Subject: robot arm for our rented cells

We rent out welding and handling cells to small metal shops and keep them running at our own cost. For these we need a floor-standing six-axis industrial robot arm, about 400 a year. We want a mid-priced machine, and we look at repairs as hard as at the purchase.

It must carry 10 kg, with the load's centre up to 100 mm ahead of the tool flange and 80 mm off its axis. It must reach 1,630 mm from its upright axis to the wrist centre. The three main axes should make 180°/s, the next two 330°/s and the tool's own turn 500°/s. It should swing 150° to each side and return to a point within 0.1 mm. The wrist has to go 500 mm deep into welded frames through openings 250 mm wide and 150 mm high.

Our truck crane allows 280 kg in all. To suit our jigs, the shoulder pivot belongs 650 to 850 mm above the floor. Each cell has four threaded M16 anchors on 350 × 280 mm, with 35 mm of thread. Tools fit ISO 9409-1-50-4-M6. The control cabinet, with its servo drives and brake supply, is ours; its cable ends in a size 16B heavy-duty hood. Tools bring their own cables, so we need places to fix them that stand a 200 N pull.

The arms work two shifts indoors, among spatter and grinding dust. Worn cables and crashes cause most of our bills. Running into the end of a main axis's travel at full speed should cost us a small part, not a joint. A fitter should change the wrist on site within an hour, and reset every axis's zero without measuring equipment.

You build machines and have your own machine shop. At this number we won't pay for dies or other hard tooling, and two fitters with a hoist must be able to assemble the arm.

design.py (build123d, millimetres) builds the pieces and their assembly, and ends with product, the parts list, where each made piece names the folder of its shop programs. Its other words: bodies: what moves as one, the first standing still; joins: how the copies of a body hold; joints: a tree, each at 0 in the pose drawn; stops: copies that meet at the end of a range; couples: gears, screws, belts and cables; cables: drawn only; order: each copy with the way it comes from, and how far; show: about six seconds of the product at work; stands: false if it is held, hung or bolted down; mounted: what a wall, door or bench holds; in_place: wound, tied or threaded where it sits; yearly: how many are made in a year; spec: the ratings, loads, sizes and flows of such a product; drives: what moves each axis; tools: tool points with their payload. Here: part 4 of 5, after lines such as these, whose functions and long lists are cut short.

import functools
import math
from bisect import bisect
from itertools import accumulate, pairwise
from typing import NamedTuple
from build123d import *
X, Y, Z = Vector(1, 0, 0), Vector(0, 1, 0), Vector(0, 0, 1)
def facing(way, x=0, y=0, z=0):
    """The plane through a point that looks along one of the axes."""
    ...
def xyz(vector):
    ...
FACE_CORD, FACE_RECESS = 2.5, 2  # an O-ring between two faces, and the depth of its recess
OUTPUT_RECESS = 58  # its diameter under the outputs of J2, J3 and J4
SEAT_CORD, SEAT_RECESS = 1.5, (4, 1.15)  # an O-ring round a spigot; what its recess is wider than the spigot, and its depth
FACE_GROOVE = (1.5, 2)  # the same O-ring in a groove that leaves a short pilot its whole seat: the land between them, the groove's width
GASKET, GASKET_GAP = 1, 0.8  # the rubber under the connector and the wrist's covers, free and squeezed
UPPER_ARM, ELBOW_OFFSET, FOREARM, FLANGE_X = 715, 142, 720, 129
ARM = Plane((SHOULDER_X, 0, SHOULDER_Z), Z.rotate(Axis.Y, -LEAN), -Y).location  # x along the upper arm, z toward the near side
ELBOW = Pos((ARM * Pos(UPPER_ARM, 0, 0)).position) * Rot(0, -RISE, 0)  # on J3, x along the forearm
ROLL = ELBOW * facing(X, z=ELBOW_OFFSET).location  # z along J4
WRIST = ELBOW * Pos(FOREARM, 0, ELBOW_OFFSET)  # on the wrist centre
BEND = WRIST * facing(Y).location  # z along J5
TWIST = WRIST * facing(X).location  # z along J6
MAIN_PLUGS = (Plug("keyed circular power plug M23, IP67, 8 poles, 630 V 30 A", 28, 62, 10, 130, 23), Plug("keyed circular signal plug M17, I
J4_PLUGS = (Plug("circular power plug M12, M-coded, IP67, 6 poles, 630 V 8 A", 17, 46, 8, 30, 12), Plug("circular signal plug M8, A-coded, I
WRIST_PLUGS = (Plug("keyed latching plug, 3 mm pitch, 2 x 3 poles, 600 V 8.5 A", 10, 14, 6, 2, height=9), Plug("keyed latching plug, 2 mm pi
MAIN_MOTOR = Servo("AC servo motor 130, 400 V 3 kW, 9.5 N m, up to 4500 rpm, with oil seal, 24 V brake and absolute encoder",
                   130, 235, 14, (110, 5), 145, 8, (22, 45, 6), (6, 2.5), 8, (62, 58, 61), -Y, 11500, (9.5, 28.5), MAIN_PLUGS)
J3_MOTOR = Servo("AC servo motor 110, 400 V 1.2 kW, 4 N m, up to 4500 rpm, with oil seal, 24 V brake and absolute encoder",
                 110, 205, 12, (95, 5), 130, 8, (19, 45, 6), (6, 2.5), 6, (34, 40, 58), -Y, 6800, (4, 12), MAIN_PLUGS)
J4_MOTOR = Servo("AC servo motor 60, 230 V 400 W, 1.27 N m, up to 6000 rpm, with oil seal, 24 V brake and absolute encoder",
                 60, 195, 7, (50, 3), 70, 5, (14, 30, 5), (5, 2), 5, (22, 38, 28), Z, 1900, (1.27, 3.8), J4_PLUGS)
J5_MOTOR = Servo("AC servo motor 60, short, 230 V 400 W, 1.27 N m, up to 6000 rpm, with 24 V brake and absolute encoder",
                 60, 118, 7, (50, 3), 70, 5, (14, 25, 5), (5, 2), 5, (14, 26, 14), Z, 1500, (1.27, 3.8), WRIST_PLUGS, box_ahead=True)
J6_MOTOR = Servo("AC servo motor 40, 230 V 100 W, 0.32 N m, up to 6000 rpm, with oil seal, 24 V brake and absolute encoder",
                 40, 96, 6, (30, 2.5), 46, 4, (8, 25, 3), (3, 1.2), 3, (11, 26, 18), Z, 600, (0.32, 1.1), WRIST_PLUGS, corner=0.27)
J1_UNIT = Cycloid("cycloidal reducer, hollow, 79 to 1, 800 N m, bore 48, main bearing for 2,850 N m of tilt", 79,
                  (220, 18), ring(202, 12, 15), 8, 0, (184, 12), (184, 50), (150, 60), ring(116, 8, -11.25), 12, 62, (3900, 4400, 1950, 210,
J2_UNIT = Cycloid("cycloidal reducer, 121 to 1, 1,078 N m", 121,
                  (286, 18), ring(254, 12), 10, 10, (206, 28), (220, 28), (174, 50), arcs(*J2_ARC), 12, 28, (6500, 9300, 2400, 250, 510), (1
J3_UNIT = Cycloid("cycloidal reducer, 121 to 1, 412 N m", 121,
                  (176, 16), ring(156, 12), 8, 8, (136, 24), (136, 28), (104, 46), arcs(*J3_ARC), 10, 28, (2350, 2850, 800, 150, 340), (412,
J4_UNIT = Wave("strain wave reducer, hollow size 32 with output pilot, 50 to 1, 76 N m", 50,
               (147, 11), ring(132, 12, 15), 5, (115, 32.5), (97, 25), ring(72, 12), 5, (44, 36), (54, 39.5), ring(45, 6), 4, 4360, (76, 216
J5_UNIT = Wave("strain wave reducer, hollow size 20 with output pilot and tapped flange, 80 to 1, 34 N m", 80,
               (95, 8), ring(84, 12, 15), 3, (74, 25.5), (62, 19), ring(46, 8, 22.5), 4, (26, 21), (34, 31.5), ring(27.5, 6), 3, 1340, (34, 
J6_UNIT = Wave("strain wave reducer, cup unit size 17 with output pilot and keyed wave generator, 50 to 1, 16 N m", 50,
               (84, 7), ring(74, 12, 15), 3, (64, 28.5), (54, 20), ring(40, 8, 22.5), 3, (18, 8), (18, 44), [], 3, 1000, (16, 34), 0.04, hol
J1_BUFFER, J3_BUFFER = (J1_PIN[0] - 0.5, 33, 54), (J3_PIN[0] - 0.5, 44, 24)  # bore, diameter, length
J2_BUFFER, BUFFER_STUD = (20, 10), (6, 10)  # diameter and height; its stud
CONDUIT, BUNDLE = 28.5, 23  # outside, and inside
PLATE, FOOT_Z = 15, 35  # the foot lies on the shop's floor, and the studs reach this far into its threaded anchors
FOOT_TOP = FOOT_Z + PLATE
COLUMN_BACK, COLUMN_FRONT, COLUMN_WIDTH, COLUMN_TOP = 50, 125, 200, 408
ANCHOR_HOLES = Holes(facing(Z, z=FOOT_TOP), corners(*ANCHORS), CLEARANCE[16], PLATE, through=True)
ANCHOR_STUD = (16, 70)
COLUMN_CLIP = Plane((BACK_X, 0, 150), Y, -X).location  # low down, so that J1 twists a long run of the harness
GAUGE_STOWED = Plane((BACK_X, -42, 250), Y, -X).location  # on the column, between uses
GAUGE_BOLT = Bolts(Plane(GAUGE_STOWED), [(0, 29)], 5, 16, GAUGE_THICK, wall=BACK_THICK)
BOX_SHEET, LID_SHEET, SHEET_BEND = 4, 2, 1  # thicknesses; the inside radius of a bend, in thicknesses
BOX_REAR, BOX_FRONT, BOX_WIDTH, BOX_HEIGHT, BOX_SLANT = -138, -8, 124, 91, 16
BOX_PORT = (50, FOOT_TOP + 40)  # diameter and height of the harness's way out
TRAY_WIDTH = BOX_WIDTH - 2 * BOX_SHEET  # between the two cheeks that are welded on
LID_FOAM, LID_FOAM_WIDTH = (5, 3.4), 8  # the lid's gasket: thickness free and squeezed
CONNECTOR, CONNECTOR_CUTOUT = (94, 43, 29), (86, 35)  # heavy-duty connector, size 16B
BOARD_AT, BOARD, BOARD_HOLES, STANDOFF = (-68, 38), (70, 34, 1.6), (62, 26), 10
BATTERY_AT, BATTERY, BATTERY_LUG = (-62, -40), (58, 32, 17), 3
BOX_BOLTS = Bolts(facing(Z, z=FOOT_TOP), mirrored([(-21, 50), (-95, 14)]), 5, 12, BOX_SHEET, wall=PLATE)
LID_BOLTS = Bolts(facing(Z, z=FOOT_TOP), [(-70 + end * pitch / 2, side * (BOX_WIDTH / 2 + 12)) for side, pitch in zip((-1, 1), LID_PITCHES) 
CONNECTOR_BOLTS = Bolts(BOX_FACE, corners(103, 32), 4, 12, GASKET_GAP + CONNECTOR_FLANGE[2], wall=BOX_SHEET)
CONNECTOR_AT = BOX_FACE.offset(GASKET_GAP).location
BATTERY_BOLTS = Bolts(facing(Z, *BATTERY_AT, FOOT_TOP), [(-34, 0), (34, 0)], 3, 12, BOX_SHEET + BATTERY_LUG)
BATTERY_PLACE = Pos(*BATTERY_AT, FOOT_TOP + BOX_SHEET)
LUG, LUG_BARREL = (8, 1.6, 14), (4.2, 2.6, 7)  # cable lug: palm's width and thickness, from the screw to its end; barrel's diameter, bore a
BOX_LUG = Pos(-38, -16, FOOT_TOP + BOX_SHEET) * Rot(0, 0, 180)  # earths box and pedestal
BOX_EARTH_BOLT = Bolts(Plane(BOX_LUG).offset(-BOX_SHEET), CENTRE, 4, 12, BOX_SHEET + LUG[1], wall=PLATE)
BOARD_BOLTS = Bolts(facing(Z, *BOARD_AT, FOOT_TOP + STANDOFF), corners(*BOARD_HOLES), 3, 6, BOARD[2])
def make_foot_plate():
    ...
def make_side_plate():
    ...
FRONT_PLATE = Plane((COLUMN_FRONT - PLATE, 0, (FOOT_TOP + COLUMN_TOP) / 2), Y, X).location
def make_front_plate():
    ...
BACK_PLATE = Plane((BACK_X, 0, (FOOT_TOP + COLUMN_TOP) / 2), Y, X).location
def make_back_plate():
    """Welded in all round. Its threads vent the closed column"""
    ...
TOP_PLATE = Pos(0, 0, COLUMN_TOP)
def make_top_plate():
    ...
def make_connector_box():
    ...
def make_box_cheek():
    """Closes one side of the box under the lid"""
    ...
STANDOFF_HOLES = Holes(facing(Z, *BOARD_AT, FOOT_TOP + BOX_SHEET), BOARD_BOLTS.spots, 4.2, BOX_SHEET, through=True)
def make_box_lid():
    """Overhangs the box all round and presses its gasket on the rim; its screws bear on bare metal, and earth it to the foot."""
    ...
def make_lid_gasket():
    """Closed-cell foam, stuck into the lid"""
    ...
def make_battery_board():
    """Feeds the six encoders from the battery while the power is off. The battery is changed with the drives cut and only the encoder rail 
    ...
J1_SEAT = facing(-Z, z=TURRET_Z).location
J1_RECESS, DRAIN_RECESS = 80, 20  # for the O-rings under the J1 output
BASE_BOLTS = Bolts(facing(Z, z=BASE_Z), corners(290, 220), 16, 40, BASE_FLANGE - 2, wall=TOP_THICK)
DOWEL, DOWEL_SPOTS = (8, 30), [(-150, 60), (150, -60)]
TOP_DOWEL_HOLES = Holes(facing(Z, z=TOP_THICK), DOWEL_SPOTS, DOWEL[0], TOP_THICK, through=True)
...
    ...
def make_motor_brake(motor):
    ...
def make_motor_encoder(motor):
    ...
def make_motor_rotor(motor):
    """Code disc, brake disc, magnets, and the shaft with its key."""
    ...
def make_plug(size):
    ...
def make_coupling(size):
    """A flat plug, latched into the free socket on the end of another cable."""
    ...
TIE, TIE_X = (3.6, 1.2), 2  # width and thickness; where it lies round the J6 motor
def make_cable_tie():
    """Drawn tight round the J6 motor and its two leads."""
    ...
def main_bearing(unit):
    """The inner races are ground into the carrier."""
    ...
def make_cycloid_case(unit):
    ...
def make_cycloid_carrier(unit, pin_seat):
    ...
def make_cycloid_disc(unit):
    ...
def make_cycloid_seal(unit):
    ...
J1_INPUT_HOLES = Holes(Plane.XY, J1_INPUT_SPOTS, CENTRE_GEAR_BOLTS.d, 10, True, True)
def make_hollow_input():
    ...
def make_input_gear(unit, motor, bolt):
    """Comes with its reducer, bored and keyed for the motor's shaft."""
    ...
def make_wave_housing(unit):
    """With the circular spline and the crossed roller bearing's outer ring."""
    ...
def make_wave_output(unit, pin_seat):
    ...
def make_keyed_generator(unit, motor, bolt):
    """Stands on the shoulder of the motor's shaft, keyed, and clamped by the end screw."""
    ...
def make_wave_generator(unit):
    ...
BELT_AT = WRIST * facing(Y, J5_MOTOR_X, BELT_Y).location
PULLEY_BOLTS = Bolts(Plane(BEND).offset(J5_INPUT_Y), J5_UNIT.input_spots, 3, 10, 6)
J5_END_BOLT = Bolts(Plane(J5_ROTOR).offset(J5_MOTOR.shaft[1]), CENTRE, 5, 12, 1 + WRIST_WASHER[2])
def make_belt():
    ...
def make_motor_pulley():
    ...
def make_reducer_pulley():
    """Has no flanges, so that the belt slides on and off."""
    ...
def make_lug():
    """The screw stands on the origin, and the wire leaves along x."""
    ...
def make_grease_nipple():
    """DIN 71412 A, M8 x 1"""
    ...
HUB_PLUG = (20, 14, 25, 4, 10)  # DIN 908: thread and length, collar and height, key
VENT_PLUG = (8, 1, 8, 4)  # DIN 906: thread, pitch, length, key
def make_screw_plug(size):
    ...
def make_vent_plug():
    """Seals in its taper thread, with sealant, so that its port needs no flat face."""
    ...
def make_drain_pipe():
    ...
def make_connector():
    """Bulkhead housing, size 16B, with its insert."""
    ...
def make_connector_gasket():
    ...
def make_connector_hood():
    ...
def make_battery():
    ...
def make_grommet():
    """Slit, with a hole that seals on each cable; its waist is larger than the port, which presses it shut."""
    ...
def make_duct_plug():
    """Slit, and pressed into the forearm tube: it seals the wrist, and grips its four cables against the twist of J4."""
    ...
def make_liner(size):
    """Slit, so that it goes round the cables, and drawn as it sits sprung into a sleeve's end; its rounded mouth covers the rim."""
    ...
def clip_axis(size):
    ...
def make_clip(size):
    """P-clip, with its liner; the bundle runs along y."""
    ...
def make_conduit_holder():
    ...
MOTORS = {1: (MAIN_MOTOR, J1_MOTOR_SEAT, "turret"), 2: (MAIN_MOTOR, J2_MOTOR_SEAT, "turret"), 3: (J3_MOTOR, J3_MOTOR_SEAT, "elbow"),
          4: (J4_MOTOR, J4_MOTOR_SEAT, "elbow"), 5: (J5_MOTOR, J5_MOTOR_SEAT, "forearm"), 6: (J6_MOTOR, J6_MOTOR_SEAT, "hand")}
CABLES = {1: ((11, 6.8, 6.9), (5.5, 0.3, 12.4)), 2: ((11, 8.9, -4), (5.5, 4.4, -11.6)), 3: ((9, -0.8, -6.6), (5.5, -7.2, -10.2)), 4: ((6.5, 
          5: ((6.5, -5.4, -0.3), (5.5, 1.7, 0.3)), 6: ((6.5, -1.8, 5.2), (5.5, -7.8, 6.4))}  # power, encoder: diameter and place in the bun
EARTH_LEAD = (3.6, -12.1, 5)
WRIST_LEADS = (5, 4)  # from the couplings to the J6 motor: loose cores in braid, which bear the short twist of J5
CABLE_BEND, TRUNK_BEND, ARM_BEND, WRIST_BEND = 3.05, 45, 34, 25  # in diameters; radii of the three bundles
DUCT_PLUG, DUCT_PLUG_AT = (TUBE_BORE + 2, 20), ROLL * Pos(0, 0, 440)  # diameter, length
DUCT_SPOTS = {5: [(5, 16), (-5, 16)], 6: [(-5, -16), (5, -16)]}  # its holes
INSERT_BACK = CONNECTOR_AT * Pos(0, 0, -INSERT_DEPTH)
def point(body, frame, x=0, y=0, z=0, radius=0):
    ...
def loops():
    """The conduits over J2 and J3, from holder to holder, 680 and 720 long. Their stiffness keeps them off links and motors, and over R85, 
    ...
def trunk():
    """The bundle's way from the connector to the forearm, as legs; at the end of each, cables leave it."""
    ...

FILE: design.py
def beside(path, across, over):
    """The line that runs beside a path, at one place of the bundle's section; its bends have the centres of the path's."""
    ways = [(b[1] - a[1]).normalized() for a, b in pairwise(path)]
    side, line = Y, []
    for (body, corner, radius, (x, y, spread)), a, b in zip(path, [ways[0], *ways], [*ways, ways[-1]]):
        shift, inward = (side * (across - x) + a.cross(side) * (over - y)) * spread, b - a * a.dot(b)
        line.append((body, corner + shift - a * (shift.dot(b) / (1 + a.dot(b))), radius - shift.dot(inward) / max(inward.length, 0.01)))
        side -= (a + b) * (side.dot(b) / (1 + a.dot(b)))
    return line

def cable(d, line, finish="black rubber"):
    """A cable along a line whose corners are rounded."""
    ways = [(b[1] - a[1]).normalized() for a, b in pairwise(line)]
    through = []
    for (body, corner, radius, *_), a, b in zip(line, [ways[0], *ways], [*ways, ways[-1]]):
        reach = max(radius, CABLE_BEND * d) * math.tan(math.radians(a.get_angle(b)) / 2)
        through += [(body, corner - a * reach, a), (body, corner + b * reach, b)] if reach > 1 else [(body, corner, (a + b).normalized())]
    return {"d": d, "finish": finish, "through": [[body, xyz(at), xyz(way)] for body, at, way in through]}


def plug_places(axis):
    motor, seat, _ = MOTORS[axis]
    return [seat * mouth for mouth in motor.sockets]


def into_plug(axis, k, straight):
    """The straight end of a motor's power cable (k = 0) or encoder cable (1)."""
    motor, _, body = MOTORS[axis]
    return [point(body, plug_places(axis)[k], z=motor.plugs[k].length + run) for run in (straight, 0)]


BRANCHES = {  # legs of the trunk and frame; for each cable, its straight run after them, its corners, and its straight run before the plug
    1: (1, Location(), ((92, [(-50, -24, 760)], 42), (24, [(-34, 12, 791)], 24))),
    2: (1, Location(), ((44, [(58, 70, 690)], 36), (18, [(46, 40, 668)], 63))),
    3: (3, ELBOW, ((37, [(-36, 75, 80)], 50), (57, [(-65, 115, -28)], 32))),
    4: (3, ELBOW, ((13, [(23, 88, 117)], 42), (24, [(23, 115, 84)], 22)))}


def motor_cables(axis):
    (legs, frame, branches), body = BRANCHES[axis], MOTORS[axis][2]
    for k, ((d, *spot), (run, turns, straight)) in enumerate(zip(CABLES[axis], branches)):
        line = beside(sum(trunk()[:legs], []), *spot)
        leaving = (body, line[-1][1] + (line[-1][1] - line[-2][1]).normalized() * run, 0)
        yield cable(d, [*line, leaving, *(point(body, frame, *turn) for turn in turns), *into_plug(axis, k, straight)])


def wrist_cables():
    """Through the duct plug and up beside the J5 motor. They end under the belt cover, at the J5 plugs and the J6 couplings, so that the wrist comes off without the harness."""
    def up_to(axis, k, x, z):
        across, over = DUCT_SPOTS[axis][k]
        return [*beside(sum(trunk(), []), *CABLES[axis][k][1:]), *(point("forearm", DUCT_PLUG_AT, across, over, along) for along in (-8, DUCT_PLUG[1] + 60)),
                point("forearm", WRIST, BLOCK_REAR + 16, across, z), point("forearm", WRIST, x, across, z)]

    for k, (coupling, (x, arch)) in enumerate(zip(COUPLING_PLACES, ((-5, 28), (5, 22)))):
        end = into_plug(5, k, arch)
        top = (WRIST.inverse() * Pos(end[0][1])).position.Y
        yield cable(CABLES[5][k][0], [*up_to(5, k, J5_MOTOR_X + x, NOTCH_Z), point("forearm", WRIST, J5_MOTOR_X + x, top, NOTCH_Z), *end])
        place, plug = (WRIST.inverse() * coupling).position, WRIST_PLUGS[k]
        yield cable(CABLES[6][k][0], [*up_to(6, k, place.X, place.Z), point("forearm", coupling, z=-plug.length - plug.nose)])


def j6_leads():
    """From the couplings through the wrist clip and the J5 sleeve, one over the J6 motor and one under it, and through the tie to its plugs."""
    half, least = J6_MOTOR.square / 2, clip_axis(LEAST_CLIP)
    for k, (d, coupling, side) in enumerate(zip(WRIST_LEADS, COUPLING_PLACES, (-1, 1))):
        aside, plug_z = side * (LEAST_CLIP - d) / 2, side * J6_MOTOR.sockets[0].position.Y
        yield cable(d, [point("forearm", coupling, z=WRIST_PLUGS[k].length), point("forearm", coupling, z=HAND_CABLE_Y - FORK_Y[1]),
                        *(point("forearm", WRIST_CLIP, aside, along, least) for along in (-10, 10)),
                        point("forearm", WRIST, 0, HAND_CABLE_Y, aside), point("hand", WRIST, 0, SLEEVE_Y + 10, aside), point("hand", WRIST, 0, half + 4, aside),
                        point("hand", WRIST, 0, half + 4, side * 37), point("hand", WRIST, 20, -half - d / 2, side * 38.5), point("hand", WRIST, TIE_X + 20, -half - d / 2, plug_z),
                        point("hand", WRIST, TIE_X - 6, -half - d / 2, plug_z), *into_plug(6, k, 4)])


def conduits():
    """Divisible, so that they close round cables that have their plugs on."""
    return [cable(CONDUIT, loop, "black plastic") for loop in loops()]


def earth_leads():
    (d, *spot), end, middle = EARTH_LEAD, LUG[2], LUG_BARREL[0] / 2
    into = lambda body, lug, straight: [point(body, lug, end + straight, 0, middle), point(body, lug, end, 0, middle)]
    yield cable(d, [point("frame", INSERT_BACK, -26), point("frame", INSERT_BACK, -26, 0, -14), *into("frame", BOX_LUG, 28)], "green rubber")
    line = beside(sum(trunk()[:2], []), *spot)
    yield cable(d, [*line, ("upper arm", line[-1][1] - Plane(ARM_HOLDERS[0]).y_dir * 20, 0), *into("upper arm", ARM_LUG, 11)], "green rubber")


BOARD_PLACE = Pos(*BOARD_AT, FOOT_TOP + STANDOFF)
BATTERY_HEADER, ENCODER_HEADER, HEADER_TOP = (22, -8), (-10, 8), 8  # on the board


def battery_cables():
    for side, colour in ((-1, "red"), (1, "black")):
        top, pin = BATTERY_PLACE * Pos(BATTERY_HEADER[0] + side, 0, BATTERY[2]), BOARD_PLACE * Pos(BATTERY_HEADER[0] + side, BATTERY_HEADER[1])
        yield cable(1.5, [point("frame", top), point("frame", top, z=42), point("frame", pin, z=53), point("frame", pin, z=HEADER_TOP)], f"{colour} rubber")
    yield cable(4, [point("frame", BOARD_PLACE, *ENCODER_HEADER, HEADER_TOP), point("frame", BOARD_PLACE, *ENCODER_HEADER, 28), point("frame", INSERT_BACK, 32, 0, -14), point("frame", INSERT_BACK, 32)])


# ---------------------------------------------------------------- places of the bought pieces

J2_CARRIER_AT, J3_CARRIER_AT = ARM * Pos(0, 0, -J2_SEAT_Y), ARM * Pos(UPPER_ARM, 0, -J3_SEAT_Y)
J1_SEAL_AT = facing(-Z, z=J1_HUB[1] + 1).location
J4_SEAL_AT = ROLL * Pos(0, 0, J4_MOTOR_X + 0.5)
J1_STOP_AT, J3_STOP_AT = J1_STOP_SEAT.face.location, ARM * J3_STOP_SEAT.face.location
GROMMET_AT = facing(X, BOX_FRONT, 0, BOX_PORT[1]).location
MOTOR_RING_Z, UNIT_RING_Z = 2.3, -5
SLEEVE_RING, J4_RING, J4_UNIT_RING, ANCHOR_WASHER = (SLEEVE_GROOVE[0], 2), (J4_GROOVE[0] - 4, 2), (J4_UNIT_GROOVE[0] - 4, 2), (17, 30, 3)
J1_RING, DRAIN_RING, OUTPUT_RING = ((recess - 2 * FACE_CORD, FACE_CORD) for recess in (J1_RECESS, DRAIN_RECESS, OUTPUT_RECESS))


def seal_place(unit, seat):
    return seat * Pos(0, 0, unit.neck[1]) * Rot(180, 0, 0)


def ring_place(unit, seat):
    """The O-ring on a reducer's output."""
    return seat * Pos(0, 0, unit.output[1] + FACE_RECESS / 2)


def seat_ring(spigot):
    """The O-ring that lies round a spigot: its bore and cord."""
    return spigot + SEAT_RECESS[0] - 2 * SEAT_CORD, SEAT_CORD


def groove_ring(spigot):
    """The O-ring in a face groove, against its outer wall: its bore and cord."""
    return spigot + 2 * (sum(FACE_GROOVE) - SEAT_CORD), SEAT_CORD


def in_recess(face):
    """Its place, under a face that looks out of the metal."""
    return face.offset(-SEAT_RECESS[1] / 2).location


def gasket_place(bolts):
    return bolts.face.offset((GASKET_GAP - GASKET) / 2).location


def under(bolts, washer):
    """The places of the washers under a pattern's heads."""
    return [place * Pos(0, 0, -washer[2]) for place in bolts.places()]


def behind(bolts):
    """The places of the nuts behind a pattern."""
    return [place * Pos(0, 0, -bolts.grip) * Rot(180, 0, 0) for place in bolts.places()]


if __name__ == "__main__":
    side_plate, standoff, grease_nipple, vent_plug = make_side_plate(), make_washer(3, 4.2, STANDOFF), make_grease_nipple(), make_vent_plug()
    j1_disc, j2_disc, j3_disc = (make_cycloid_disc(unit) for unit in (J1_UNIT, J2_UNIT, J3_UNIT))
    box_cheek, zero_block = make_box_cheek(), make_zero_block()
    assembly = Compound(children=[
        make_foot_plate(),  # Foot plate-1
        *[facing(-Y, y=y, z=FOOT_TOP).location * side_plate for y in (PLATE - COLUMN_WIDTH / 2, COLUMN_WIDTH / 2)],  # Side plate
        FRONT_PLATE * make_front_plate(),  # Front plate-1
        BACK_PLATE * make_back_plate(),  # Back plate-1
        TOP_PLATE * make_top_plate(),  # Top plate-1
        *[place * make_washer(*ANCHOR_WASHER) for place in ANCHOR_HOLES.places()],  # Anchor washer
        *[place * make_stud() for place in ANCHOR_HOLES.places(ANCHOR_STUD[1] - FOOT_TOP)],  # Anchor stud
        *[place * make_dome_nut() for place in ANCHOR_HOLES.places(ANCHOR_WASHER[2])],  # Anchor nut
        make_connector_box(),  # Connector box-1
        *[facing(-Y, y=y).location * box_cheek for y in (-TRAY_WIDTH / 2, BOX_WIDTH / 2)],  # Box cheek
        *[place * screw_of(BOX_BOLTS) for place in BOX_BOLTS.places()],  # Box screw
        make_box_lid(),  # Box lid-1
        Pos(0, 0, FOOT_TOP + BOX_HEIGHT - LID_FOAM[0]) * make_lid_gasket(),  # Lid gasket-1
        *[place * screw_of(LID_BOLTS) for place in LID_BOLTS.places()],  # Lid screw
        CONNECTOR_AT * make_connector(),  # Base connector-1
        gasket_place(CONNECTOR_BOLTS) * make_connector_gasket(),  # Connector gasket-1
        CONNECTOR_AT * Pos(0, 0, CONNECTOR[2]) * make_connector_hood(),  # Connector hood-1
        *[place * screw_of(CONNECTOR_BOLTS) for place in CONNECTOR_BOLTS.places()],  # Connector screw
        BOX_LUG * make_lug(),  # Box earth lug-1
        *[place * screw_of(BOX_EARTH_BOLT) for place in BOX_EARTH_BOLT.places()],  # Box earth screw
        *[place * standoff for place in STANDOFF_HOLES.places(-BOX_SHEET)],  # Standoff
        BOARD_PLACE * make_battery_board(),  # Battery board-1
        *[place * screw_of(BOARD_BOLTS) for place in BOARD_BOLTS.places()],  # Board screw
        BATTERY_PLACE * make_battery(),  # Battery-1
        *[place * screw_of(BATTERY_BOLTS) for place in BATTERY_BOLTS.places()],  # Battery screw
        GROMMET_AT * make_grommet(),  # Grommet-1
        COLUMN_CLIP * make_clip(BIG_CLIP),  # Column clip-1
        *[place * screw_of(COLUMN_CLIP_BOLT) for place in COLUMN_CLIP_BOLT.places()],  # Column clip screw
        GAUGE_STOWED * make_zero_gauge(),  # Zero gauge-1
        *[place * screw_of(GAUGE_BOLT) for place in GAUGE_BOLT.places()],  # Gauge screw

        make_base(),  # Base-1
        *[TOP_PLATE * place * make_dowel(*DOWEL) for place in TOP_DOWEL_HOLES.places(-DOWEL[1] / 2)],  # Base dowel
        *[place * screw_of(BASE_BOLTS) for place in BASE_BOLTS.places()],  # Base screw
        J1_SLEEVE * make_j1_sleeve(),  # J1 sleeve-1
        J1_SLEEVE * Pos(0, 0, sum(SLEEVE_GROOVE[1:]) / 2) * make_o_ring(*SLEEVE_RING),  # J1 sleeve O-ring-1
        *[place * screw_of(SLEEVE_BOLTS) for place in SLEEVE_BOLTS.places()],  # J1 sleeve screw
        *[place * make_liner(J1_LINER) for place in J1_LINER_PLACES],  # J1 sleeve liner
        DRAIN_HOLE.places()[0] * make_drain_pipe(),  # Drain pipe-1
        DRAIN_SEAT.places(-FACE_RECESS / 2)[0] * make_o_ring(*DRAIN_RING),  # Drain O-ring-1
        ring_place(J1_UNIT, J1_SEAT) * make_o_ring(*J1_RING),  # J1 output O-ring-1
        J1_SEAT * make_cycloid_case(J1_UNIT),  # J1 reducer case-1
        J1_SEAT * make_cycloid_carrier(J1_UNIT, J1_OUTPUT_BOLTS.pin_seat(J1_SEAT)),  # J1 reducer carrier-1
        *[J1_SEAT * place * j1_disc for place in J1_UNIT.disc_places()],  # J1 cycloid disc
        *[J1_SEAT * place * make_outer_ring(*main_bearing(J1_UNIT)) for place in J1_UNIT.bearing_places()],  # J1 main bearing
        seal_place(J1_UNIT, J1_SEAT) * make_cycloid_seal(J1_UNIT),  # J1 output seal-1
        J1_SEAT * Pos(0, 0, UNIT_RING_Z) * make_o_ring(*spigot_ring(J1_UNIT.spigot, 2.5)),  # J1 reducer O-ring-1
        *[place * screw_of(J1_CASE_BOLTS) for place in J1_CASE_BOLTS.places()],  # J1 case screw
        *[place * screw_of(J1_OUTPUT_BOLTS) for place in J1_OUTPUT_BOLTS.places()],  # J1 output screw
        J1_OUTPUT_BOLTS.pin_place() * dowel_of(J1_OUTPUT_BOLTS),  # J1 output dowel-1
        CENTRE_GEAR * make_hollow_input(),  # J1 reducer input-1
        CENTRE_GEAR * make_centre_gear(),  # Centre gear-1
        *[place * screw_of(CENTRE_GEAR_BOLTS) for place in CENTRE_GEAR_BOLTS.places()],  # Centre gear screw
        Pos(0, 0, GEAR_BEARING_Z) * make_outer_ring(*GEAR_BEARING),  # Gear bearing outer ring-1
        Pos(0, 0, GEAR_BEARING_Z) * make_inner_ring(*GEAR_BEARING),  # Gear bearing inner ring-1
        J1_SEAL_AT * make_lip_seal(*SLEEVE_SEAL),  # J1 sleeve seal-1
        J1_MOTOR_SEAT * make_motor_stator(MAIN_MOTOR),  # J1 motor stator-1
        J1_ROTOR * make_motor_rotor(MAIN_MOTOR),  # J1 motor rotor-1
        J1_MOTOR_SEAT * make_motor_brake(MAIN_MOTOR),  # J1 brake-1
        J1_MOTOR_SEAT * make_motor_encoder(MAIN_MOTOR),  # J1 encoder-1
        plug_places(1)[0] * make_plug(MAIN_PLUGS[0]),  # J1 power plug-1
        plug_places(1)[1] * make_plug(MAIN_PLUGS[1]),  # J1 encoder plug-1
        J1_MOTOR_SEAT * Pos(0, 0, MOTOR_RING_Z) * make_o_ring(*spigot_ring(MAIN_MOTOR.spigot, 2)),  # J1 motor O-ring-1
        *[place * screw_of(J1_MOTOR_BOLTS) for place in J1_MOTOR_BOLTS.places()],  # J1 motor screw
        J1_ROTOR * make_j1_pinion(),  # J1 pinion-1
        under(J1_END_BOLT, MAIN_WASHER)[0] * make_washer(*MAIN_WASHER),  # J1 end washer-1
        *[place * screw_of(J1_END_BOLT) for place in J1_END_BOLT.places()],  # J1 end screw
        make_turret(),  # Turret-1
        J1_STOP_AT * make_j1_stop_pin(),  # J1 stop pin-1
        J1_STOP_AT * make_washer(*J1_BUFFER),  # J1 stop buffer-1
        *[place * screw_of(J1_STOP_BOLT) for place in J1_STOP_BOLT.places()],  # J1 stop screw
        J1_GREASE_HOLES.places()[0] * grease_nipple,  # J1 grease nipple-1
        J1_GREASE_HOLES.places()[1] * vent_plug,  # J1 vent plug-1
        GUARD * make_cable_guard(),  # Cable guard-1
        *[place * screw_of(GUARD_BOLTS) for place in GUARD_BOLTS.places()],  # Guard screw
        *[place * screw_of(GUARD_EYE_BOLT) for place in GUARD_EYE_BOLT.places()],  # Guard eye screw
        behind(GUARD_EYE_BOLT)[0] * make_nut(),  # Guard eye nut-1
        DOME_CLIP * make_clip(BIG_CLIP),  # Dome clip-1
        DOME_CLIP_BOLT.tapped().places()[0] * make_washer(*DOME_SPACER),  # Dome spacer-1
        *[place * screw_of(DOME_CLIP_BOLT) for place in DOME_CLIP_BOLT.places()],  # Dome clip screw
        TURRET_CLIP * make_clip(SMALL_CLIP),  # Turret clip-1
        *[place * screw_of(TURRET_CLIP_BOLT) for place in TURRET_CLIP_BOLT.places()],  # Turret clip screw
        TURRET_BRACKET * make_turret_bracket(),  # Turret bracket-1
        *[place * screw_of(TURRET_BRACKET_BOLTS) for place in TURRET_BRACKET_BOLTS.places()],  # Turret bracket screw
        TURRET_HOLDER * make_conduit_holder(),  # Turret holder-1
        *[place * screw_of(TURRET_HOLDER_BOLTS) for place in TURRET_HOLDER_BOLTS.places()],  # Turret holder screw

        J2_SEAT * make_cycloid_case(J2_UNIT),  # J2 reducer case-1
        J2_CARRIER_AT * make_cycloid_carrier(J2_UNIT, J2_OUTPUT_BOLTS.pin_seat(J2_CARRIER_AT)),  # J2 reducer carrier-1
        *[J2_CARRIER_AT * place * j2_disc for place in J2_UNIT.disc_places()],  # J2 cycloid disc
        *[J2_SEAT * place * make_outer_ring(*main_bearing(J2_UNIT)) for place in J2_UNIT.bearing_places()],  # J2 main bearing
        seal_place(J2_UNIT, J2_SEAT) * make_cycloid_seal(J2_UNIT),  # J2 output seal-1
        J2_SEAT * Pos(0, 0, UNIT_RING_Z) * make_o_ring(*spigot_ring(J2_UNIT.spigot, 2.5)),  # J2 reducer O-ring-1
        ring_place(J2_UNIT, J2_SEAT) * make_o_ring(*OUTPUT_RING),  # J2 output O-ring-1
        *[place * screw_of(J2_CASE_BOLTS) for place in J2_CASE_BOLTS.places()],  # J2 case screw
        J2_SECTOR * make_j2_stop_sector(),  # J2 stop sector-1
        *[place * screw_of(J2_SECTOR_BOLTS) for place in J2_SECTOR_BOLTS.places()],  # J2 sector screw
        *[place * screw_of(J2_OUTPUT_BOLTS) for place in J2_OUTPUT_BOLTS.places()],  # J2 output screw
        J2_OUTPUT_BOLTS.pin_place() * dowel_of(J2_OUTPUT_BOLTS),  # J2 output dowel-1
        J2_MOTOR_SEAT * make_input_gear(J2_UNIT, MAIN_MOTOR, J2_END_BOLT),  # J2 reducer input-1
        *[place * screw_of(J2_END_BOLT) for place in J2_END_BOLT.places()],  # J2 end screw
        J2_MOTOR_SEAT * make_motor_stator(MAIN_MOTOR),  # J2 motor stator-1
        J2_MOTOR_SEAT * make_motor_rotor(MAIN_MOTOR),  # J2 motor rotor-1
        J2_MOTOR_SEAT * make_motor_brake(MAIN_MOTOR),  # J2 brake-1
        J2_MOTOR_SEAT * make_motor_encoder(MAIN_MOTOR),  # J2 encoder-1
        plug_places(2)[0] * make_plug(MAIN_PLUGS[0]),  # J2 power plug-1
        plug_places(2)[1] * make_plug(MAIN_PLUGS[1]),  # J2 encoder plug-1
        J2_MOTOR_SEAT * Pos(0, 0, MOTOR_RING_Z) * make_o_ring(*spigot_ring(MAIN_MOTOR.spigot, 2)),  # J2 motor O-ring-1
        *[place * screw_of(J2_MOTOR_BOLTS) for place in J2_MOTOR_BOLTS.places()],  # J2 motor screw
        J2_GREASE_HOLE.places()[0] * grease_nipple,  # J2 grease nipple-1
        ARM * make_upper_arm(),  # Upper arm-1
        *[ARM * holes.places()[0] * make_screw_plug(HUB_PLUG) for holes in PLUG_HOLES],  # Hub plug
        *[place * make_conduit_holder() for place in ARM_HOLDERS],  # Arm holder
        *[place * screw_of(LOWER_HOLDER_BOLTS) for place in LOWER_HOLDER_BOLTS.places()],  # Lower holder screw
        *[place * screw_of(UPPER_HOLDER_BOLTS) for place in UPPER_HOLDER_BOLTS.places()],  # Upper holder screw
        J2_STOP_AT * make_j2_stop_finger(),  # J2 stop finger-1
        *[J2_STOP_AT * face.location * make_buffer() for face in J2_BUFFER_FACES],  # J2 stop buffer
        *[place * screw_of(J2_STOP_BOLTS) for place in J2_STOP_BOLTS.places()],  # J2 stop screw
        J3_STOP_AT * make_j3_stop_pin(),  # J3 stop pin-1
        J3_STOP_AT * make_washer(*J3_BUFFER),  # J3 stop buffer-1
        *[place * screw_of(J3_STOP_BOLT) for place in J3_STOP_BOLT.places()],  # J3 stop screw
        ARM_LUG * make_lug(),  # Arm earth lug-1
        *[place * screw_of(ARM_EARTH_BOLT) for place in ARM_EARTH_BOLT.places()],  # Arm earth screw

        J3_SEAT * make_cycloid_case(J3_UNIT),  # J3 reducer case-1
        J3_CARRIER_AT * make_cycloid_carrier(J3_UNIT, J3_OUTPUT_BOLTS.pin_seat(J3_CARRIER_AT)),  # J3 reducer carrier-1
        *[J3_CARRIER_AT * place * j3_disc for place in J3_UNIT.disc_places()],  # J3 cycloid disc
        *[J3_SEAT * place * make_outer_ring(*main_bearing(J3_UNIT)) for place in J3_UNIT.bearing_places()],  # J3 main bearing
        seal_place(J3_UNIT, J3_SEAT) * make_cycloid_seal(J3_UNIT),  # J3 output seal-1
        J3_SEAT * Pos(0, 0, UNIT_RING_Z) * make_o_ring(*spigot_ring(J3_UNIT.spigot, 2.5)),  # J3 reducer O-ring-1
        ring_place(J3_UNIT, J3_SEAT) * make_o_ring(*OUTPUT_RING),  # J3 output O-ring-1
        *[place * screw_of(J3_CASE_BOLTS) for place in J3_CASE_BOLTS.places()],  # J3 case screw
        J3_SECTOR * make_j3_stop_sector(),  # J3 stop sector-1
        *[place * screw_of(J3_SECTOR_BOLTS) for place in J3_SECTOR_BOLTS.places()],  # J3 sector screw
        *[place * screw_of(J3_OUTPUT_BOLTS) for place in J3_OUTPUT_BOLTS.places()],  # J3 output screw
        J3_OUTPUT_BOLTS.pin_place() * dowel_of(J3_OUTPUT_BOLTS),  # J3 output dowel-1

        J3_MOTOR_SEAT * make_input_gear(J3_UNIT, J3_MOTOR, J3_END_BOLT),  # J3 reducer input-1
        *[place * screw_of(J3_END_BOLT) for place in J3_END_BOLT.places()],  # J3 end screw
        J3_MOTOR_SEAT * make_motor_stator(J3_MOTOR),  # J3 motor stator-1
        J3_MOTOR_SEAT * make_motor_rotor(J3_MOTOR),  # J3 motor rotor-1
        J3_MOTOR_SEAT * make_motor_brake(J3_MOTOR),  # J3 brake-1
        J3_MOTOR_SEAT * make_motor_encoder(J3_MOTOR),  # J3 encoder-1
        plug_places(3)[0] * make_plug(MAIN_PLUGS[0]),  # J3 power plug-1
        plug_places(3)[1] * make_plug(MAIN_PLUGS[1]),  # J3 encoder plug-1
        J3_MOTOR_SEAT * Pos(0, 0, MOTOR_RING_Z) * make_o_ring(*spigot_ring(J3_MOTOR.spigot, 2)),  # J3 motor O-ring-1
        *[place * screw_of(J3_MOTOR_BOLTS) for place in J3_MOTOR_BOLTS.places()],  # J3 motor screw
        ELBOW * J3_GREASE_HOLE.places()[0] * grease_nipple,  # J3 grease nipple-1
        ELBOW * make_elbow_housing(),  # Elbow housing-1
        ELBOW_BRACKET * make_elbow_bracket(),  # Elbow bracket-1
        *[place * screw_of(ELBOW_BRACKET_BOLTS) for place in ELBOW_BRACKET_BOLTS.places()],  # Elbow bracket screw
        ELBOW_HOLDER * make_conduit_holder(),  # Elbow holder-1
        *[place * screw_of(ELBOW_HOLDER_BOLTS) for place in ELBOW_HOLDER_BOLTS.places()],  # Elbow holder screw
        GUIDE_CLIP * make_clip(LOOSE_CLIP),  # Guide clip-1
        GUIDE_CLIP_BOLT.tapped().places()[0] * make_washer(*GUIDE_SPACER),  # Guide spacer-1
        *[place * screw_of(GUIDE_CLIP_BOLT) for place in GUIDE_CLIP_BOLT.places()],  # Guide clip screw

        J4_MOTOR_SEAT * make_motor_stator(J4_MOTOR),  # J4 motor stator-1
        J4_ROTOR * make_motor_rotor(J4_MOTOR),  # J4 motor rotor-1
        J4_MOTOR_SEAT * make_motor_brake(J4_MOTOR),  # J4 brake-1
        J4_MOTOR_SEAT * make_motor_encoder(J4_MOTOR),  # J4 encoder-1
        plug_places(4)[0] * make_plug(J4_PLUGS[0]),  # J4 power plug-1
        plug_places(4)[1] * make_plug(J4_PLUGS[1]),  # J4 encoder plug-1
        in_recess(J4_MOTOR_BOLTS.face) * make_o_ring(*groove_ring(J4_MOTOR.spigot[0])),  # J4 motor O-ring-1
        *[place * screw_of(J4_MOTOR_BOLTS) for place in J4_MOTOR_BOLTS.places()],  # J4 motor screw
        J4_ROTOR * make_j4_pinion(),  # J4 pinion-1
        under(J4_END_BOLT, WRIST_WASHER)[0] * make_washer(*WRIST_WASHER),  # J4 end washer-1
        *[place * screw_of(J4_END_BOLT) for place in J4_END_BOLT.places()],  # J4 end screw
        J4_WHEEL * make_j4_gear(),  # J4 gear-1
        *[place * screw_of(J4_GEAR_BOLTS) for place in J4_GEAR_BOLTS.places()],  # J4 gear screw
        J4_SEAL_AT * make_lip_seal(*J4_SEAL),  # J4 sleeve seal-1
        J4_MARK * make_j4_housing(),  # J4 housing-1
        HOUSING_BLOCK_BOLTS.face.location * zero_block,  # Housing zero block-1
        *[place * screw_of(HOUSING_BLOCK_BOLTS) for place in HOUSING_BLOCK_BOLTS.places()],  # Housing block screw
        ROLL * Pos(0, 0, sum(J4_GROOVE[1:]) / 2) * make_o_ring(*J4_RING),  # J4 housing O-ring-1
        *[place * screw_of(J4_HOUSING_BOLTS) for place in J4_HOUSING_BOLTS.places()],  # J4 housing screw
        J4_HOUSING_BOLTS.pin_place() * dowel_of(J4_HOUSING_BOLTS),  # J4 housing dowel-1
        J4_MARK * J4_GREASE_HOLES[0].places()[0] * grease_nipple,  # J4 grease nipple-1
        J4_MARK * J4_GREASE_HOLES[1].places()[0] * vent_plug,  # J4 vent plug-1
        J4_SEAT * make_wave_housing(J4_UNIT),  # J4 reducer case-1
        J4_SEAT * make_wave_output(J4_UNIT, J4_OUTPUT_BOLTS.pin_seat(J4_SEAT)),  # J4 flexspline-1
        J4_WHEEL * Pos(0, 0, J4_SEAT_X) * make_wave_generator(J4_UNIT),  # J4 wave generator-1
        ROLL * Pos(0, 0, sum(J4_UNIT_GROOVE[1:]) / 2) * make_o_ring(*J4_UNIT_RING),  # J4 reducer O-ring-1
        ring_place(J4_UNIT, J4_SEAT) * make_o_ring(*OUTPUT_RING),  # J4 output O-ring-1
        *[place * screw_of(J4_CASE_BOLTS) for place in J4_CASE_BOLTS.places()],  # J4 case screw
        *[place * screw_of(J4_OUTPUT_BOLTS) for place in J4_OUTPUT_BOLTS.places()],  # J4 output screw
        J4_OUTPUT_BOLTS.pin_place() * dowel_of(J4_OUTPUT_BOLTS),  # J4 output dowel-1
        J4_MARK * make_forearm_collar(),  # Forearm collar-1
        COLLAR_BLOCK_BOLTS.face.location * zero_block,  # Collar zero block-1
        *[place * screw_of(COLLAR_BLOCK_BOLTS) for place in COLLAR_BLOCK_BOLTS.places()],  # Collar block screw
        ROLL * make_j4_sleeve(),  # J4 sleeve-1
        J4_LINER_AT * make_liner(J4_LINER),  # J4 sleeve liner-1
        ROLL * make_forearm_tube(),  # Forearm tube-1
        in_recess(TUBE_BOLTS.face) * make_o_ring(*seat_ring(COLLAR_CUP)),  # Tube O-ring-1
        DUCT_PLUG_AT * make_duct_plug(),  # Duct plug-1
        in_recess(FORK_BOLTS.face) * make_o_ring(*seat_ring(TUBE_PILOT[0])),  # Fork O-ring-1
        *[place * screw_of(TUBE_BOLTS) for place in TUBE_BOLTS.places()],  # Tube screw
        TUBE_BOLTS.pin_place() * dowel_of(TUBE_BOLTS),  # Tube dowel-1
        *[place * screw_of(FORK_BOLTS) for place in FORK_BOLTS.places()],  # Fork screw
        FORK_BOLTS.pin_place() * dowel_of(FORK_BOLTS),  # Fork dowel-1

        WRIST * make_wrist_fork(),  # Wrist fork-1
        WRIST_CLIP * make_clip(LEAST_CLIP),  # Wrist clip-1
        WRIST_CLIP_BOLT.tapped().places()[0] * make_washer(*CLIP_SPACER),  # Clip spacer-1
        *[place * screw_of(WRIST_CLIP_BOLT) for place in WRIST_CLIP_BOLT.places()],  # Wrist clip screw
        COUPLING_PLACES[0] * make_coupling(WRIST_PLUGS[0]),  # J6 power connector-1
        COUPLING_PLACES[1] * make_coupling(WRIST_PLUGS[1]),  # J6 encoder connector-1
        J5_MOTOR_SEAT * make_motor_stator(J5_MOTOR),  # J5 motor stator-1
        J5_ROTOR * make_motor_rotor(J5_MOTOR),  # J5 motor rotor-1
        J5_MOTOR_SEAT * make_motor_brake(J5_MOTOR),  # J5 brake-1
        J5_MOTOR_SEAT * make_motor_encoder(J5_MOTOR),  # J5 encoder-1
        plug_places(5)[0] * make_plug(WRIST_PLUGS[0]),  # J5 power plug-1
        plug_places(5)[1] * make_plug(WRIST_PLUGS[1]),  # J5 encoder plug-1
        *[place * screw_of(J5_MOTOR_BOLTS) for place in J5_MOTOR_BOLTS.places()],  # J5 motor screw
        J5_MOTOR_SEAT * make_motor_plate(),  # Motor plate-1
        *[place * screw_of(PLATE_BOLTS) for place in PLATE_BOLTS.places()],  # Motor plate screw
        J5_ROTOR * make_motor_pulley(),  # Motor pulley-1
        under(J5_END_BOLT, WRIST_WASHER)[0] * make_washer(*WRIST_WASHER),  # J5 end washer-1
        *[place * screw_of(J5_END_BOLT) for place in J5_END_BOLT.places()],  # J5 end screw
        BELT_AT * make_belt(),  # Belt-1
        BEND * make_reducer_pulley(),  # Reducer pulley-1
        *[place * screw_of(PULLEY_BOLTS) for place in PULLEY_BOLTS.places()],  # Pulley screw
        COVER_AT * make_belt_cover(),  # Belt cover-1
        gasket_place(COVER_BOLTS) * make_belt_cover_gasket(),  # Belt cover gasket-1
        *[place * screw_of(COVER_BOLTS) for place in COVER_BOLTS.places()],  # Belt cover screw
        J5_SEAT * make_wave_housing(J5_UNIT),  # J5 reducer case-1
        J5_SEAT * make_wave_output(J5_UNIT, J5_OUTPUT_BOLTS.pin_seat(J5_SEAT)),  # J5 flexspline-1
        J5_SEAT * make_wave_generator(J5_UNIT),  # J5 wave generator-1
        in_recess(Plane(J5_SEAT)) * make_o_ring(*groove_ring(J5_FLANGE_RING_SEAT)),  # J5 reducer O-ring-1
        J5_OUTPUT_BOLTS.face.offset(SEAT_RECESS[1] / 2).location * make_o_ring(*groove_ring(J5_RING_SEAT)),  # J5 output O-ring-1
        *[place * screw_of(J5_CASE_BOLTS) for place in J5_CASE_BOLTS.places()],  # J5 case screw
        *[place * make_washer_screw(J5_OUTPUT_BOLTS.d, J5_OUTPUT_BOLTS.length) for place in J5_OUTPUT_BOLTS.places()],  # J5 output screw
        J5_OUTPUT_BOLTS.pin_place() * dowel_of(J5_OUTPUT_BOLTS),  # J5 output dowel-1

        WRIST * make_swing_housing(),  # Swing housing-1
        BEND * make_j5_sleeve(),  # J5 sleeve-1
        J5_LINER_AT * make_liner(J5_LINER),  # J5 sleeve liner-1
        HAND_PLATE_AT * make_side_cover(),  # Side cover-1
        gasket_place(HAND_PLATE_BOLTS) * make_side_cover_gasket(),  # Side cover gasket-1
        *[place * screw_of(HAND_PLATE_BOLTS) for place in HAND_PLATE_BOLTS.places()],  # Side cover screw
        HAND_CAP_AT * make_rear_cap(),  # Rear cap-1
        gasket_place(HAND_CAP_BOLTS) * make_rear_cap_gasket(),  # Rear cap gasket-1
        *[place * screw_of(HAND_CAP_BOLTS) for place in HAND_CAP_BOLTS.places()],  # Rear cap screw
        J6_MOTOR_SEAT * make_motor_stator(J6_MOTOR),  # J6 motor stator-1
        J6_MOTOR_SEAT * make_motor_rotor(J6_MOTOR),  # J6 motor rotor-1
        J6_MOTOR_SEAT * make_motor_brake(J6_MOTOR),  # J6 brake-1
        J6_MOTOR_SEAT * make_motor_encoder(J6_MOTOR),  # J6 encoder-1
        plug_places(6)[0] * make_plug(WRIST_PLUGS[0]),  # J6 power plug-1
        plug_places(6)[1] * make_plug(WRIST_PLUGS[1]),  # J6 encoder plug-1
        *[place * screw_of(J6_MOTOR_BOLTS) for place in J6_MOTOR_BOLTS.places()],  # J6 motor screw
        in_recess(J6_MOTOR_BOLTS.face) * make_o_ring(*groove_ring(J6_MOTOR.spigot[0])),  # J6 motor O-ring-1
        J6_MOTOR_SEAT * Pos(0, 0, TIE_X - BULKHEAD_X) * make_cable_tie(),  # Cable tie-1
        *[place * screw_of(J6_END_BOLT) for place in J6_END_BOLT.places()],  # J6 end screw
        J6_SEAT * make_wave_housing(J6_UNIT),  # J6 reducer case-1
        J6_SEAT * make_wave_output(J6_UNIT, J6_OUTPUT_BOLTS.pin_seat(J6_SEAT)),  # J6 flexspline-1
        J6_MOTOR_SEAT * Pos(0, 0, HAND_FRONT - BULKHEAD_X) * make_keyed_generator(J6_UNIT, J6_MOTOR, J6_END_BOLT),  # J6 wave generator-1
        in_recess(Plane(J6_SEAT)) * make_o_ring(*seat_ring(J6_UNIT.body[0])),  # J6 reducer O-ring-1
        *[place * screw_of(J6_CASE_BOLTS) for place in J6_CASE_BOLTS.places()],  # J6 case screw
        *[place * screw_of(J6_OUTPUT_BOLTS) for place in J6_OUTPUT_BOLTS.places()],  # J6 output screw
        J6_OUTPUT_BOLTS.pin_place() * dowel_of(J6_OUTPUT_BOLTS),  # J6 output dowel-1
        TWIST * make_tool_flange(),  # Tool flange-1
    ])


# ---------------------------------------------------------------- product

ORANGE, BLACK = "#f86a14 paint", "#1a1a1a paint"
STEEL, DUCTILE, CAST_ALLOY, BAR_ALLOY, GEAR_STEEL = "mild steel S235", "ductile iron", "aluminium A356", "aluminium 6061-T6", "case-hardening steel 16MnCr5"
CAST_TEMPER = "T6"  # to ASTM B26, for elbow housing, forearm tube, wrist fork and swing housing; the covers stay as cast
TOUGH_STEEL, STOP_STEEL, NITRILE = "alloy steel 42CrMo4", "structural steel S355", "rubber NBR"
SCREWS = {  # pattern, body
    "Box screw": (BOX_BOLTS, "frame"), "Lid screw": (LID_BOLTS, "frame"), "Connector screw": (CONNECTOR_BOLTS, "frame"),
    "Board screw": (BOARD_BOLTS, "frame"), "Battery screw": (BATTERY_BOLTS, "frame"), "Column clip screw": (COLUMN_CLIP_BOLT, "frame"), "Base screw": (BASE_BOLTS, "frame"),
    "J1 sleeve screw": (SLEEVE_BOLTS, "frame"), "J1 output screw": (J1_OUTPUT_BOLTS, "frame"), "J1 case screw": (J1_CASE_BOLTS, "turret"),
    "Centre gear screw": (CENTRE_GEAR_BOLTS, "J1 input"), "J1 motor screw": (J1_MOTOR_BOLTS, "turret"), "J1 end screw": (J1_END_BOLT, "J1 rotor"),
    "Guard screw": (GUARD_BOLTS, "turret"), "Guard eye screw": (GUARD_EYE_BOLT, "turret"), "Turret clip screw": (TURRET_CLIP_BOLT, "turret"),
    "J2 case screw": (J2_CASE_BOLTS, "turret"), "J2 output screw": (J2_OUTPUT_BOLTS, "upper arm"), "J2 motor screw": (J2_MOTOR_BOLTS, "turret"), "J2 end screw": (J2_END_BOLT, "J2 rotor"),
    "J3 case screw": (J3_CASE_BOLTS, "elbow"), "J3 output screw": (J3_OUTPUT_BOLTS, "upper arm"), "J3 motor screw": (J3_MOTOR_BOLTS, "elbow"), "J3 end screw": (J3_END_BOLT, "J3 rotor"),
    "J4 motor screw": (J4_MOTOR_BOLTS, "elbow"), "J4 end screw": (J4_END_BOLT, "J4 rotor"), "J4 gear screw": (J4_GEAR_BOLTS, "J4 input"),
    "J4 housing screw": (J4_HOUSING_BOLTS, "elbow"), "J4 case screw": (J4_CASE_BOLTS, "elbow"), "J4 output screw": (J4_OUTPUT_BOLTS, "forearm"),
    "Tube screw": (TUBE_BOLTS, "forearm"), "Fork screw": (FORK_BOLTS, "forearm"), "J5 motor screw": (J5_MOTOR_BOLTS, "forearm"), "Motor plate screw": (PLATE_BOLTS, "forearm"),
    "J5 end screw": (J5_END_BOLT, "J5 rotor"), "Pulley screw": (PULLEY_BOLTS, "J5 input"), "Belt cover screw": (COVER_BOLTS, "forearm"),
    "J5 case screw": (J5_CASE_BOLTS, "forearm"), "J5 output screw": (J5_OUTPUT_BOLTS, "hand"), "Side cover screw": (HAND_PLATE_BOLTS, "hand"), "Rear cap screw": (HAND_CAP_BOLTS, "hand"),
    "Box earth screw": (BOX_EARTH_BOLT, "frame"), "Arm earth screw": (ARM_EARTH_BOLT, "upper arm"), "Wrist clip screw": (WRIST_CLIP_BOLT, "forearm"),
    "Dome clip screw": (DOME_CLIP_BOLT, "turret"), "Guide clip screw": (GUIDE_CLIP_BOLT, "elbow"), "Gauge screw": (GAUGE_BOLT, "frame"),
    "Turret bracket screw": (TURRET_BRACKET_BOLTS, "turret"), "Turret holder screw": (TURRET_HOLDER_BOLTS, "turret"), "Lower holder screw": (LOWER_HOLDER_BOLTS, "upper arm"),
    "Upper holder screw": (UPPER_HOLDER_BOLTS, "upper arm"), "Elbow bracket screw": (ELBOW_BRACKET_BOLTS, "elbow"), "Elbow holder screw": (ELBOW_HOLDER_BOLTS, "elbow"),
    "J1 stop screw": (J1_STOP_BOLT, "turret"), "J2 stop screw": (J2_STOP_BOLTS, "upper arm"), "J3 stop screw": (J3_STOP_BOLT, "upper arm"),
    "J2 sector screw": (J2_SECTOR_BOLTS, "turret"), "J3 sector screw": (J3_SECTOR_BOLTS, "elbow"),
    "Housing block screw": (HOUSING_BLOCK_BOLTS, "elbow"), "Collar block screw": (COLLAR_BLOCK_BOLTS, "forearm"),
    "J6 motor screw": (J6_MOTOR_BOLTS, "hand"), "J6 end screw": (J6_END_BOLT, "J6 rotor"), "J6 case screw": (J6_CASE_BOLTS, "hand"), "J6 output screw": (J6_OUTPUT_BOLTS, "flange")}
DOWELS = {  # what each is pressed into
    **{f"J{axis} output": f"J{axis} reducer carrier" for axis in (1, 2, 3)}, **{f"J{axis} output": f"J{axis} flexspline" for axis in (4, 5, 6)},
    "J4 housing": "Elbow housing", "Tube": "Forearm collar", "Fork": "Wrist fork"}
PAINTED_OVER = ("J2 output screw", "J3 output screw", "Guard screw", "Guard eye screw", "Side cover screw", "Tube screw", "Fork screw", "J3 case screw",
                "J2 sector screw", "J3 sector screw", "Housing block screw", "Collar block screw")


def made(name, body, material, finish, count=1, folder=""):
    return {name: (body, count, {"folder": folder or name.lower().replace(" ", "_"), "material": material, "finish": finish})}


def bought(name, body, what, count=1, **more):
    return {name: (body, count, {"bought": what, **more})}


def male(d, pitch, length, start=0):
    return [{"male": True, "d": d, "pitch": pitch, "from": [0, 0, -start], "to": [0, 0, -length]}]


def o_ring(name, body, size):
    return bought(name, body, "ORING {:g}x{:g}".format(*size), material=NITRILE, finish="black rubber")


def lip_seal(name, body, size, grams):
    return bought(name, body, "rotary shaft seal {} x {} x {}, type A, nbr".format(*size), material="rubber", finish="black rubber", grams=grams)


def end_washer(name, body, size):
    return bought(name, body, "shaft end washer {} x {} x {}".format(*size), material="steel C45", finish="blackened steel")


def nipple(name, body):
    return bought(name, body, "cone-headed lubricating nipple, straight, M8x1", material="zinc steel", finish="zinc steel", grams=4.4, threads=male(8, 1, 5.5))


def screw_plug(name, body, size, pitch, count=1):
    return bought(name, body, f"collared port plug M{size[0]}x{pitch}, with bonded seal", count, material=STEEL, finish=ORANGE, threads=male(size[0], pitch, size[1]))


def taper_plug(name, body):
    d, pitch, length, key = VENT_PLUG
    return bought(name, body, f"taper screw plug DIN906 M{d}x{pitch}, steel, hexagon socket {key}", material=STEEL, finish=ORANGE,
                  threads=[{**thread, "taper": "1:16"} for thread in male(d, pitch, length)])


def clip(name, body, size, count=1):
    return bought(name, body, f"rubber-cushioned cable clamp {size} mm, M6", count, material="zinc steel", finish="black rubber", grams=round(5 + size / 2))


def conduit_holder(name, body, count=1):
    return bought(name, body, "split conduit holder NW 23 with trumpet and strain relief insert, for two M6", count, material="PA6", finish="black plastic", grams=55)


def buffer_sleeve(name, body, size):
    inside, outside, length = size
    return bought(name, body, f"polyurethane buffer sleeve {inside} x {outside} x {length}, 90 Shore A", material="rubber", finish="black rubber", grams=round(0.00094 * (outside ** 2 - inside ** 2) * length))


def spacer(name, body, size):
    inside, outside, length = size
    return bought(name, body, f"aluminium round spacer M6 x {length}, plain, outside {outside}", material="aluminium 6061", finish="aluminium", grams=round(0.0021 * (outside ** 2 - inside ** 2) * length))


def liner(name, body, size, count=1):
    return bought(name, body, f"slit push-in nylon throat liner for a {size[0]} mm bore", count, material="PA6", finish="black plastic", grams=round(size[0] ** 2 / 350, 1))


def lug(name, body):
    return bought(name, body, "bare ring terminal 2.5 mm2, M4", material="copper, tinned", finish="tin", grams=1.2)


PLUG_KEYS = {1: 1, 2: 2, 3: 3, 5: 1, 6: 2}  # axes that share a plug size differ in key, so that no plug goes into another axis's socket


def keyed(axis, name):
    return f"{name}, plug key {PLUG_KEYS[axis]}" if axis in PLUG_KEYS else name


def servo(axis):
    motor, _, body = MOTORS[axis]
    part = lambda name, on_body, share, finish, threads=(): bought(f"J{axis} {name}", on_body, keyed(axis, motor.name), material="steel", finish=finish, grams=round(share * motor.grams), threads=list(threads))
    plug = lambda name, size: bought(f"J{axis} {name} plug", body, keyed(axis, size.name), material="zinc" if size.thread else "PA6", finish="black plastic", grams=size.grams,
                                     threads=male(size.thread, 1, size.nose) if size.thread else [])
    return {**part("motor stator", body, 0.55, BLACK),
            **part("motor rotor", f"J{axis} rotor", 0.22, "ground steel", motor.end_hole.threads()),
            **part("brake", body, 0.18, BLACK, (socket.threads()[0] for socket in motor.socket_holes)), **part("encoder", body, 0.05, BLACK),
            **plug("power", motor.plugs[0]), **plug("encoder", motor.plugs[1]),
            **(o_ring(f"J{axis} motor O-ring", body, spigot_ring(motor.spigot, 2)) if motor.plugs == MAIN_PLUGS else {})}


def cycloid(axis, unit, case, carrier, driven, finish):
    part = lambda name, body, k, look, count=1, threads=(): bought(f"J{axis} {name}", body, unit.name, count, material="alloy steel", finish=look, grams=unit.grams[k], threads=list(threads))
    return {**part("reducer case", case, 0, finish), **part("reducer carrier", carrier, 1, "blackened steel", threads=unit.output_holes.threads()),
            **part("cycloid disc", carrier, 2, "ground steel", 2), **part("main bearing", case, 3, "ground steel", 2),
            **part("reducer input", driven, 4, "ground steel", threads=J1_INPUT_HOLES.threads() if unit is J1_UNIT else ()),
            **bought(f"J{axis} output seal", case, unit.name, material="rubber", finish="black rubber", grams=30), **o_ring(f"J{axis} reducer O-ring", case, spigot_ring(unit.spigot, 2.5))}


def wave(axis, unit, case, output, driven, finish):
    part = lambda name, body, share, look, threads=(): bought(f"J{axis} {name}", body, unit.name, material="alloy steel", finish=look, grams=round(share * unit.grams), threads=list(threads))
    return {**part("reducer case", case, 0.53, finish, unit.flange_holes.threads() if unit.tapped else ()), **part("flexspline", output, 0.29, "blackened steel", unit.output_holes.threads()),
            **part("wave generator", driven, 0.18, "ground steel", unit.input_holes.threads())}


GEAR_BEARING_NAME = "thin section bearing 80 x 100 x 10, radial, 15 kN"
CONNECTOR_NAME = "heavy-duty connector 16B, modular, 500 V, 40 A power and 10 A signal contacts, bulkhead housing with locked top-entry hood"
PULLEY_NAME = f"timing pulley HTD 5M, {PULLEY_TEETH} teeth, {BELT_WIDTH} mm belt, "
PARTS = {  # body, copies, entry
    **made("Foot plate", "frame", STEEL, BLACK), **made("Side plate", "frame", STEEL, BLACK, 2), **made("Front plate", "frame", STEEL, BLACK), **made("Top plate", "frame", STEEL, BLACK),
    **made("Connector box", "frame", STEEL, BLACK), **made("Box lid", "frame", "steel DC01", BLACK), **made("Battery board", "frame", "FR4", "green plastic"),
    **made("Base", "frame", DUCTILE, BLACK), **made("J1 sleeve", "frame", "steel C45", "blackened steel"),

    **made("Centre gear", "J1 input", GEAR_STEEL, "ground steel"), **made("J1 pinion", "J1 rotor", GEAR_STEEL, "ground steel"),
    **made("Turret", "turret", DUCTILE, ORANGE), **made("Cable guard", "turret", STEEL, ORANGE), **made("Upper arm", "upper arm", DUCTILE, ORANGE),
    **made("Elbow housing", "elbow", CAST_ALLOY, ORANGE), **made("J4 housing", "elbow", BAR_ALLOY, ORANGE),
    **made("J4 gear", "J4 input", GEAR_STEEL, "ground steel"), **made("J4 pinion", "J4 rotor", GEAR_STEEL, "ground steel"),
    **made("Forearm collar", "forearm", BAR_ALLOY, ORANGE), **made("J4 sleeve", "forearm", "steel C45", "blackened steel"), **made("Forearm tube", "forearm", CAST_ALLOY, ORANGE),
    **made("Wrist fork", "forearm", CAST_ALLOY, ORANGE), **made("Motor plate", "forearm", STEEL, "zinc steel"), **made("Belt cover", "forearm", CAST_ALLOY, ORANGE),
    **made("Swing housing", "hand", CAST_ALLOY, ORANGE), **made("Side cover", "hand", "aluminium 5052-H32", ORANGE), **made("Rear cap", "hand", CAST_ALLOY, ORANGE),
    **made("J5 sleeve", "hand", BAR_ALLOY, "aluminium"), **made("Tool flange", "flange", TOUGH_STEEL, "blackened steel"),
    **made("Box cheek", "frame", STEEL, BLACK, 2), **made("Lid gasket", "frame", "foam", "black rubber"), **made("Belt cover gasket", "forearm", NITRILE, "black rubber"),
    **made("Side cover gasket", "hand", NITRILE, "black rubber"), **made("Rear cap gasket", "hand", NITRILE, "black rubber"),
    **made("J2 stop sector", "turret", STEEL, ORANGE), **made("J3 stop sector", "elbow", STEEL, ORANGE),
    **made("Housing zero block", "elbow", STEEL, ORANGE, folder="zero_block"), **made("Collar zero block", "forearm", STEEL, ORANGE, folder="zero_block"),
    **made("J1 stop pin", "turret", STOP_STEEL, "blackened steel"), **made("J2 stop finger", "upper arm", STOP_STEEL, "blackened steel"),
    **made("J3 stop pin", "upper arm", STOP_STEEL, "blackened steel", folder="arm_stop_pin"),
    **made("Back plate", "frame", STEEL, BLACK), **made("Zero gauge", "frame", "steel C45", "blackened steel"),
    **made("Turret bracket", "turret", STEEL, BLACK), **made("Elbow bracket", "elbow", STEEL, BLACK),
    **buffer_sleeve("J1 stop buffer", "turret", J1_BUFFER), **buffer_sleeve("J3 stop buffer", "upper arm", J3_BUFFER),
    **bought("J2 stop buffer", "upper arm", "rubber-metal stop buffer {} x {}, with stud M{} x {}".format(*J2_BUFFER, *BUFFER_STUD), 2, material="rubber", finish="black rubber", grams=9,
             threads=male(BUFFER_STUD[0], 1, BUFFER_STUD[1])),
    **{name: entry for axis in MOTORS for name, entry in servo(axis).items()},
    **cycloid(1, J1_UNIT, "turret", "frame", "J1 input", BLACK), **cycloid(2, J2_UNIT, "turret", "upper arm", "J2 rotor", ORANGE), **cycloid(3, J3_UNIT, "elbow", "upper arm", "J3 rotor", ORANGE),
    **wave(4, J4_UNIT, "elbow", "forearm", "J4 input", ORANGE), **wave(5, J5_UNIT, "forearm", "hand", "J5 input", "blackened steel"), **wave(6, J6_UNIT, "hand", "flange", "J6 rotor", BLACK),
    **bought("Gear bearing outer ring", "turret", GEAR_BEARING_NAME, material="bearing steel", finish="ground steel", grams=89),
    **bought("Gear bearing inner ring", "J1 input", GEAR_BEARING_NAME, material="bearing steel", finish="ground steel", grams=63),
    **bought("Belt", "forearm", f"timing belt round-tooth 5 mm, {BELT_WIDTH} wide, endless, {BELT_TEETH * BELT_PITCH} long, {BELT_TEETH} teeth", material="rubber", finish="black rubber", grams=13, flexible=True),
    **bought("Motor pulley", "J5 rotor", PULLEY_NAME + "flanged, bore 14, keyway", material="aluminium 6061", finish="aluminium", grams=59),
    **bought("Reducer pulley", "J5 input", PULLEY_NAME + "plain, bore 21, six screw holes", material="aluminium 6061", finish="aluminium", grams=33),
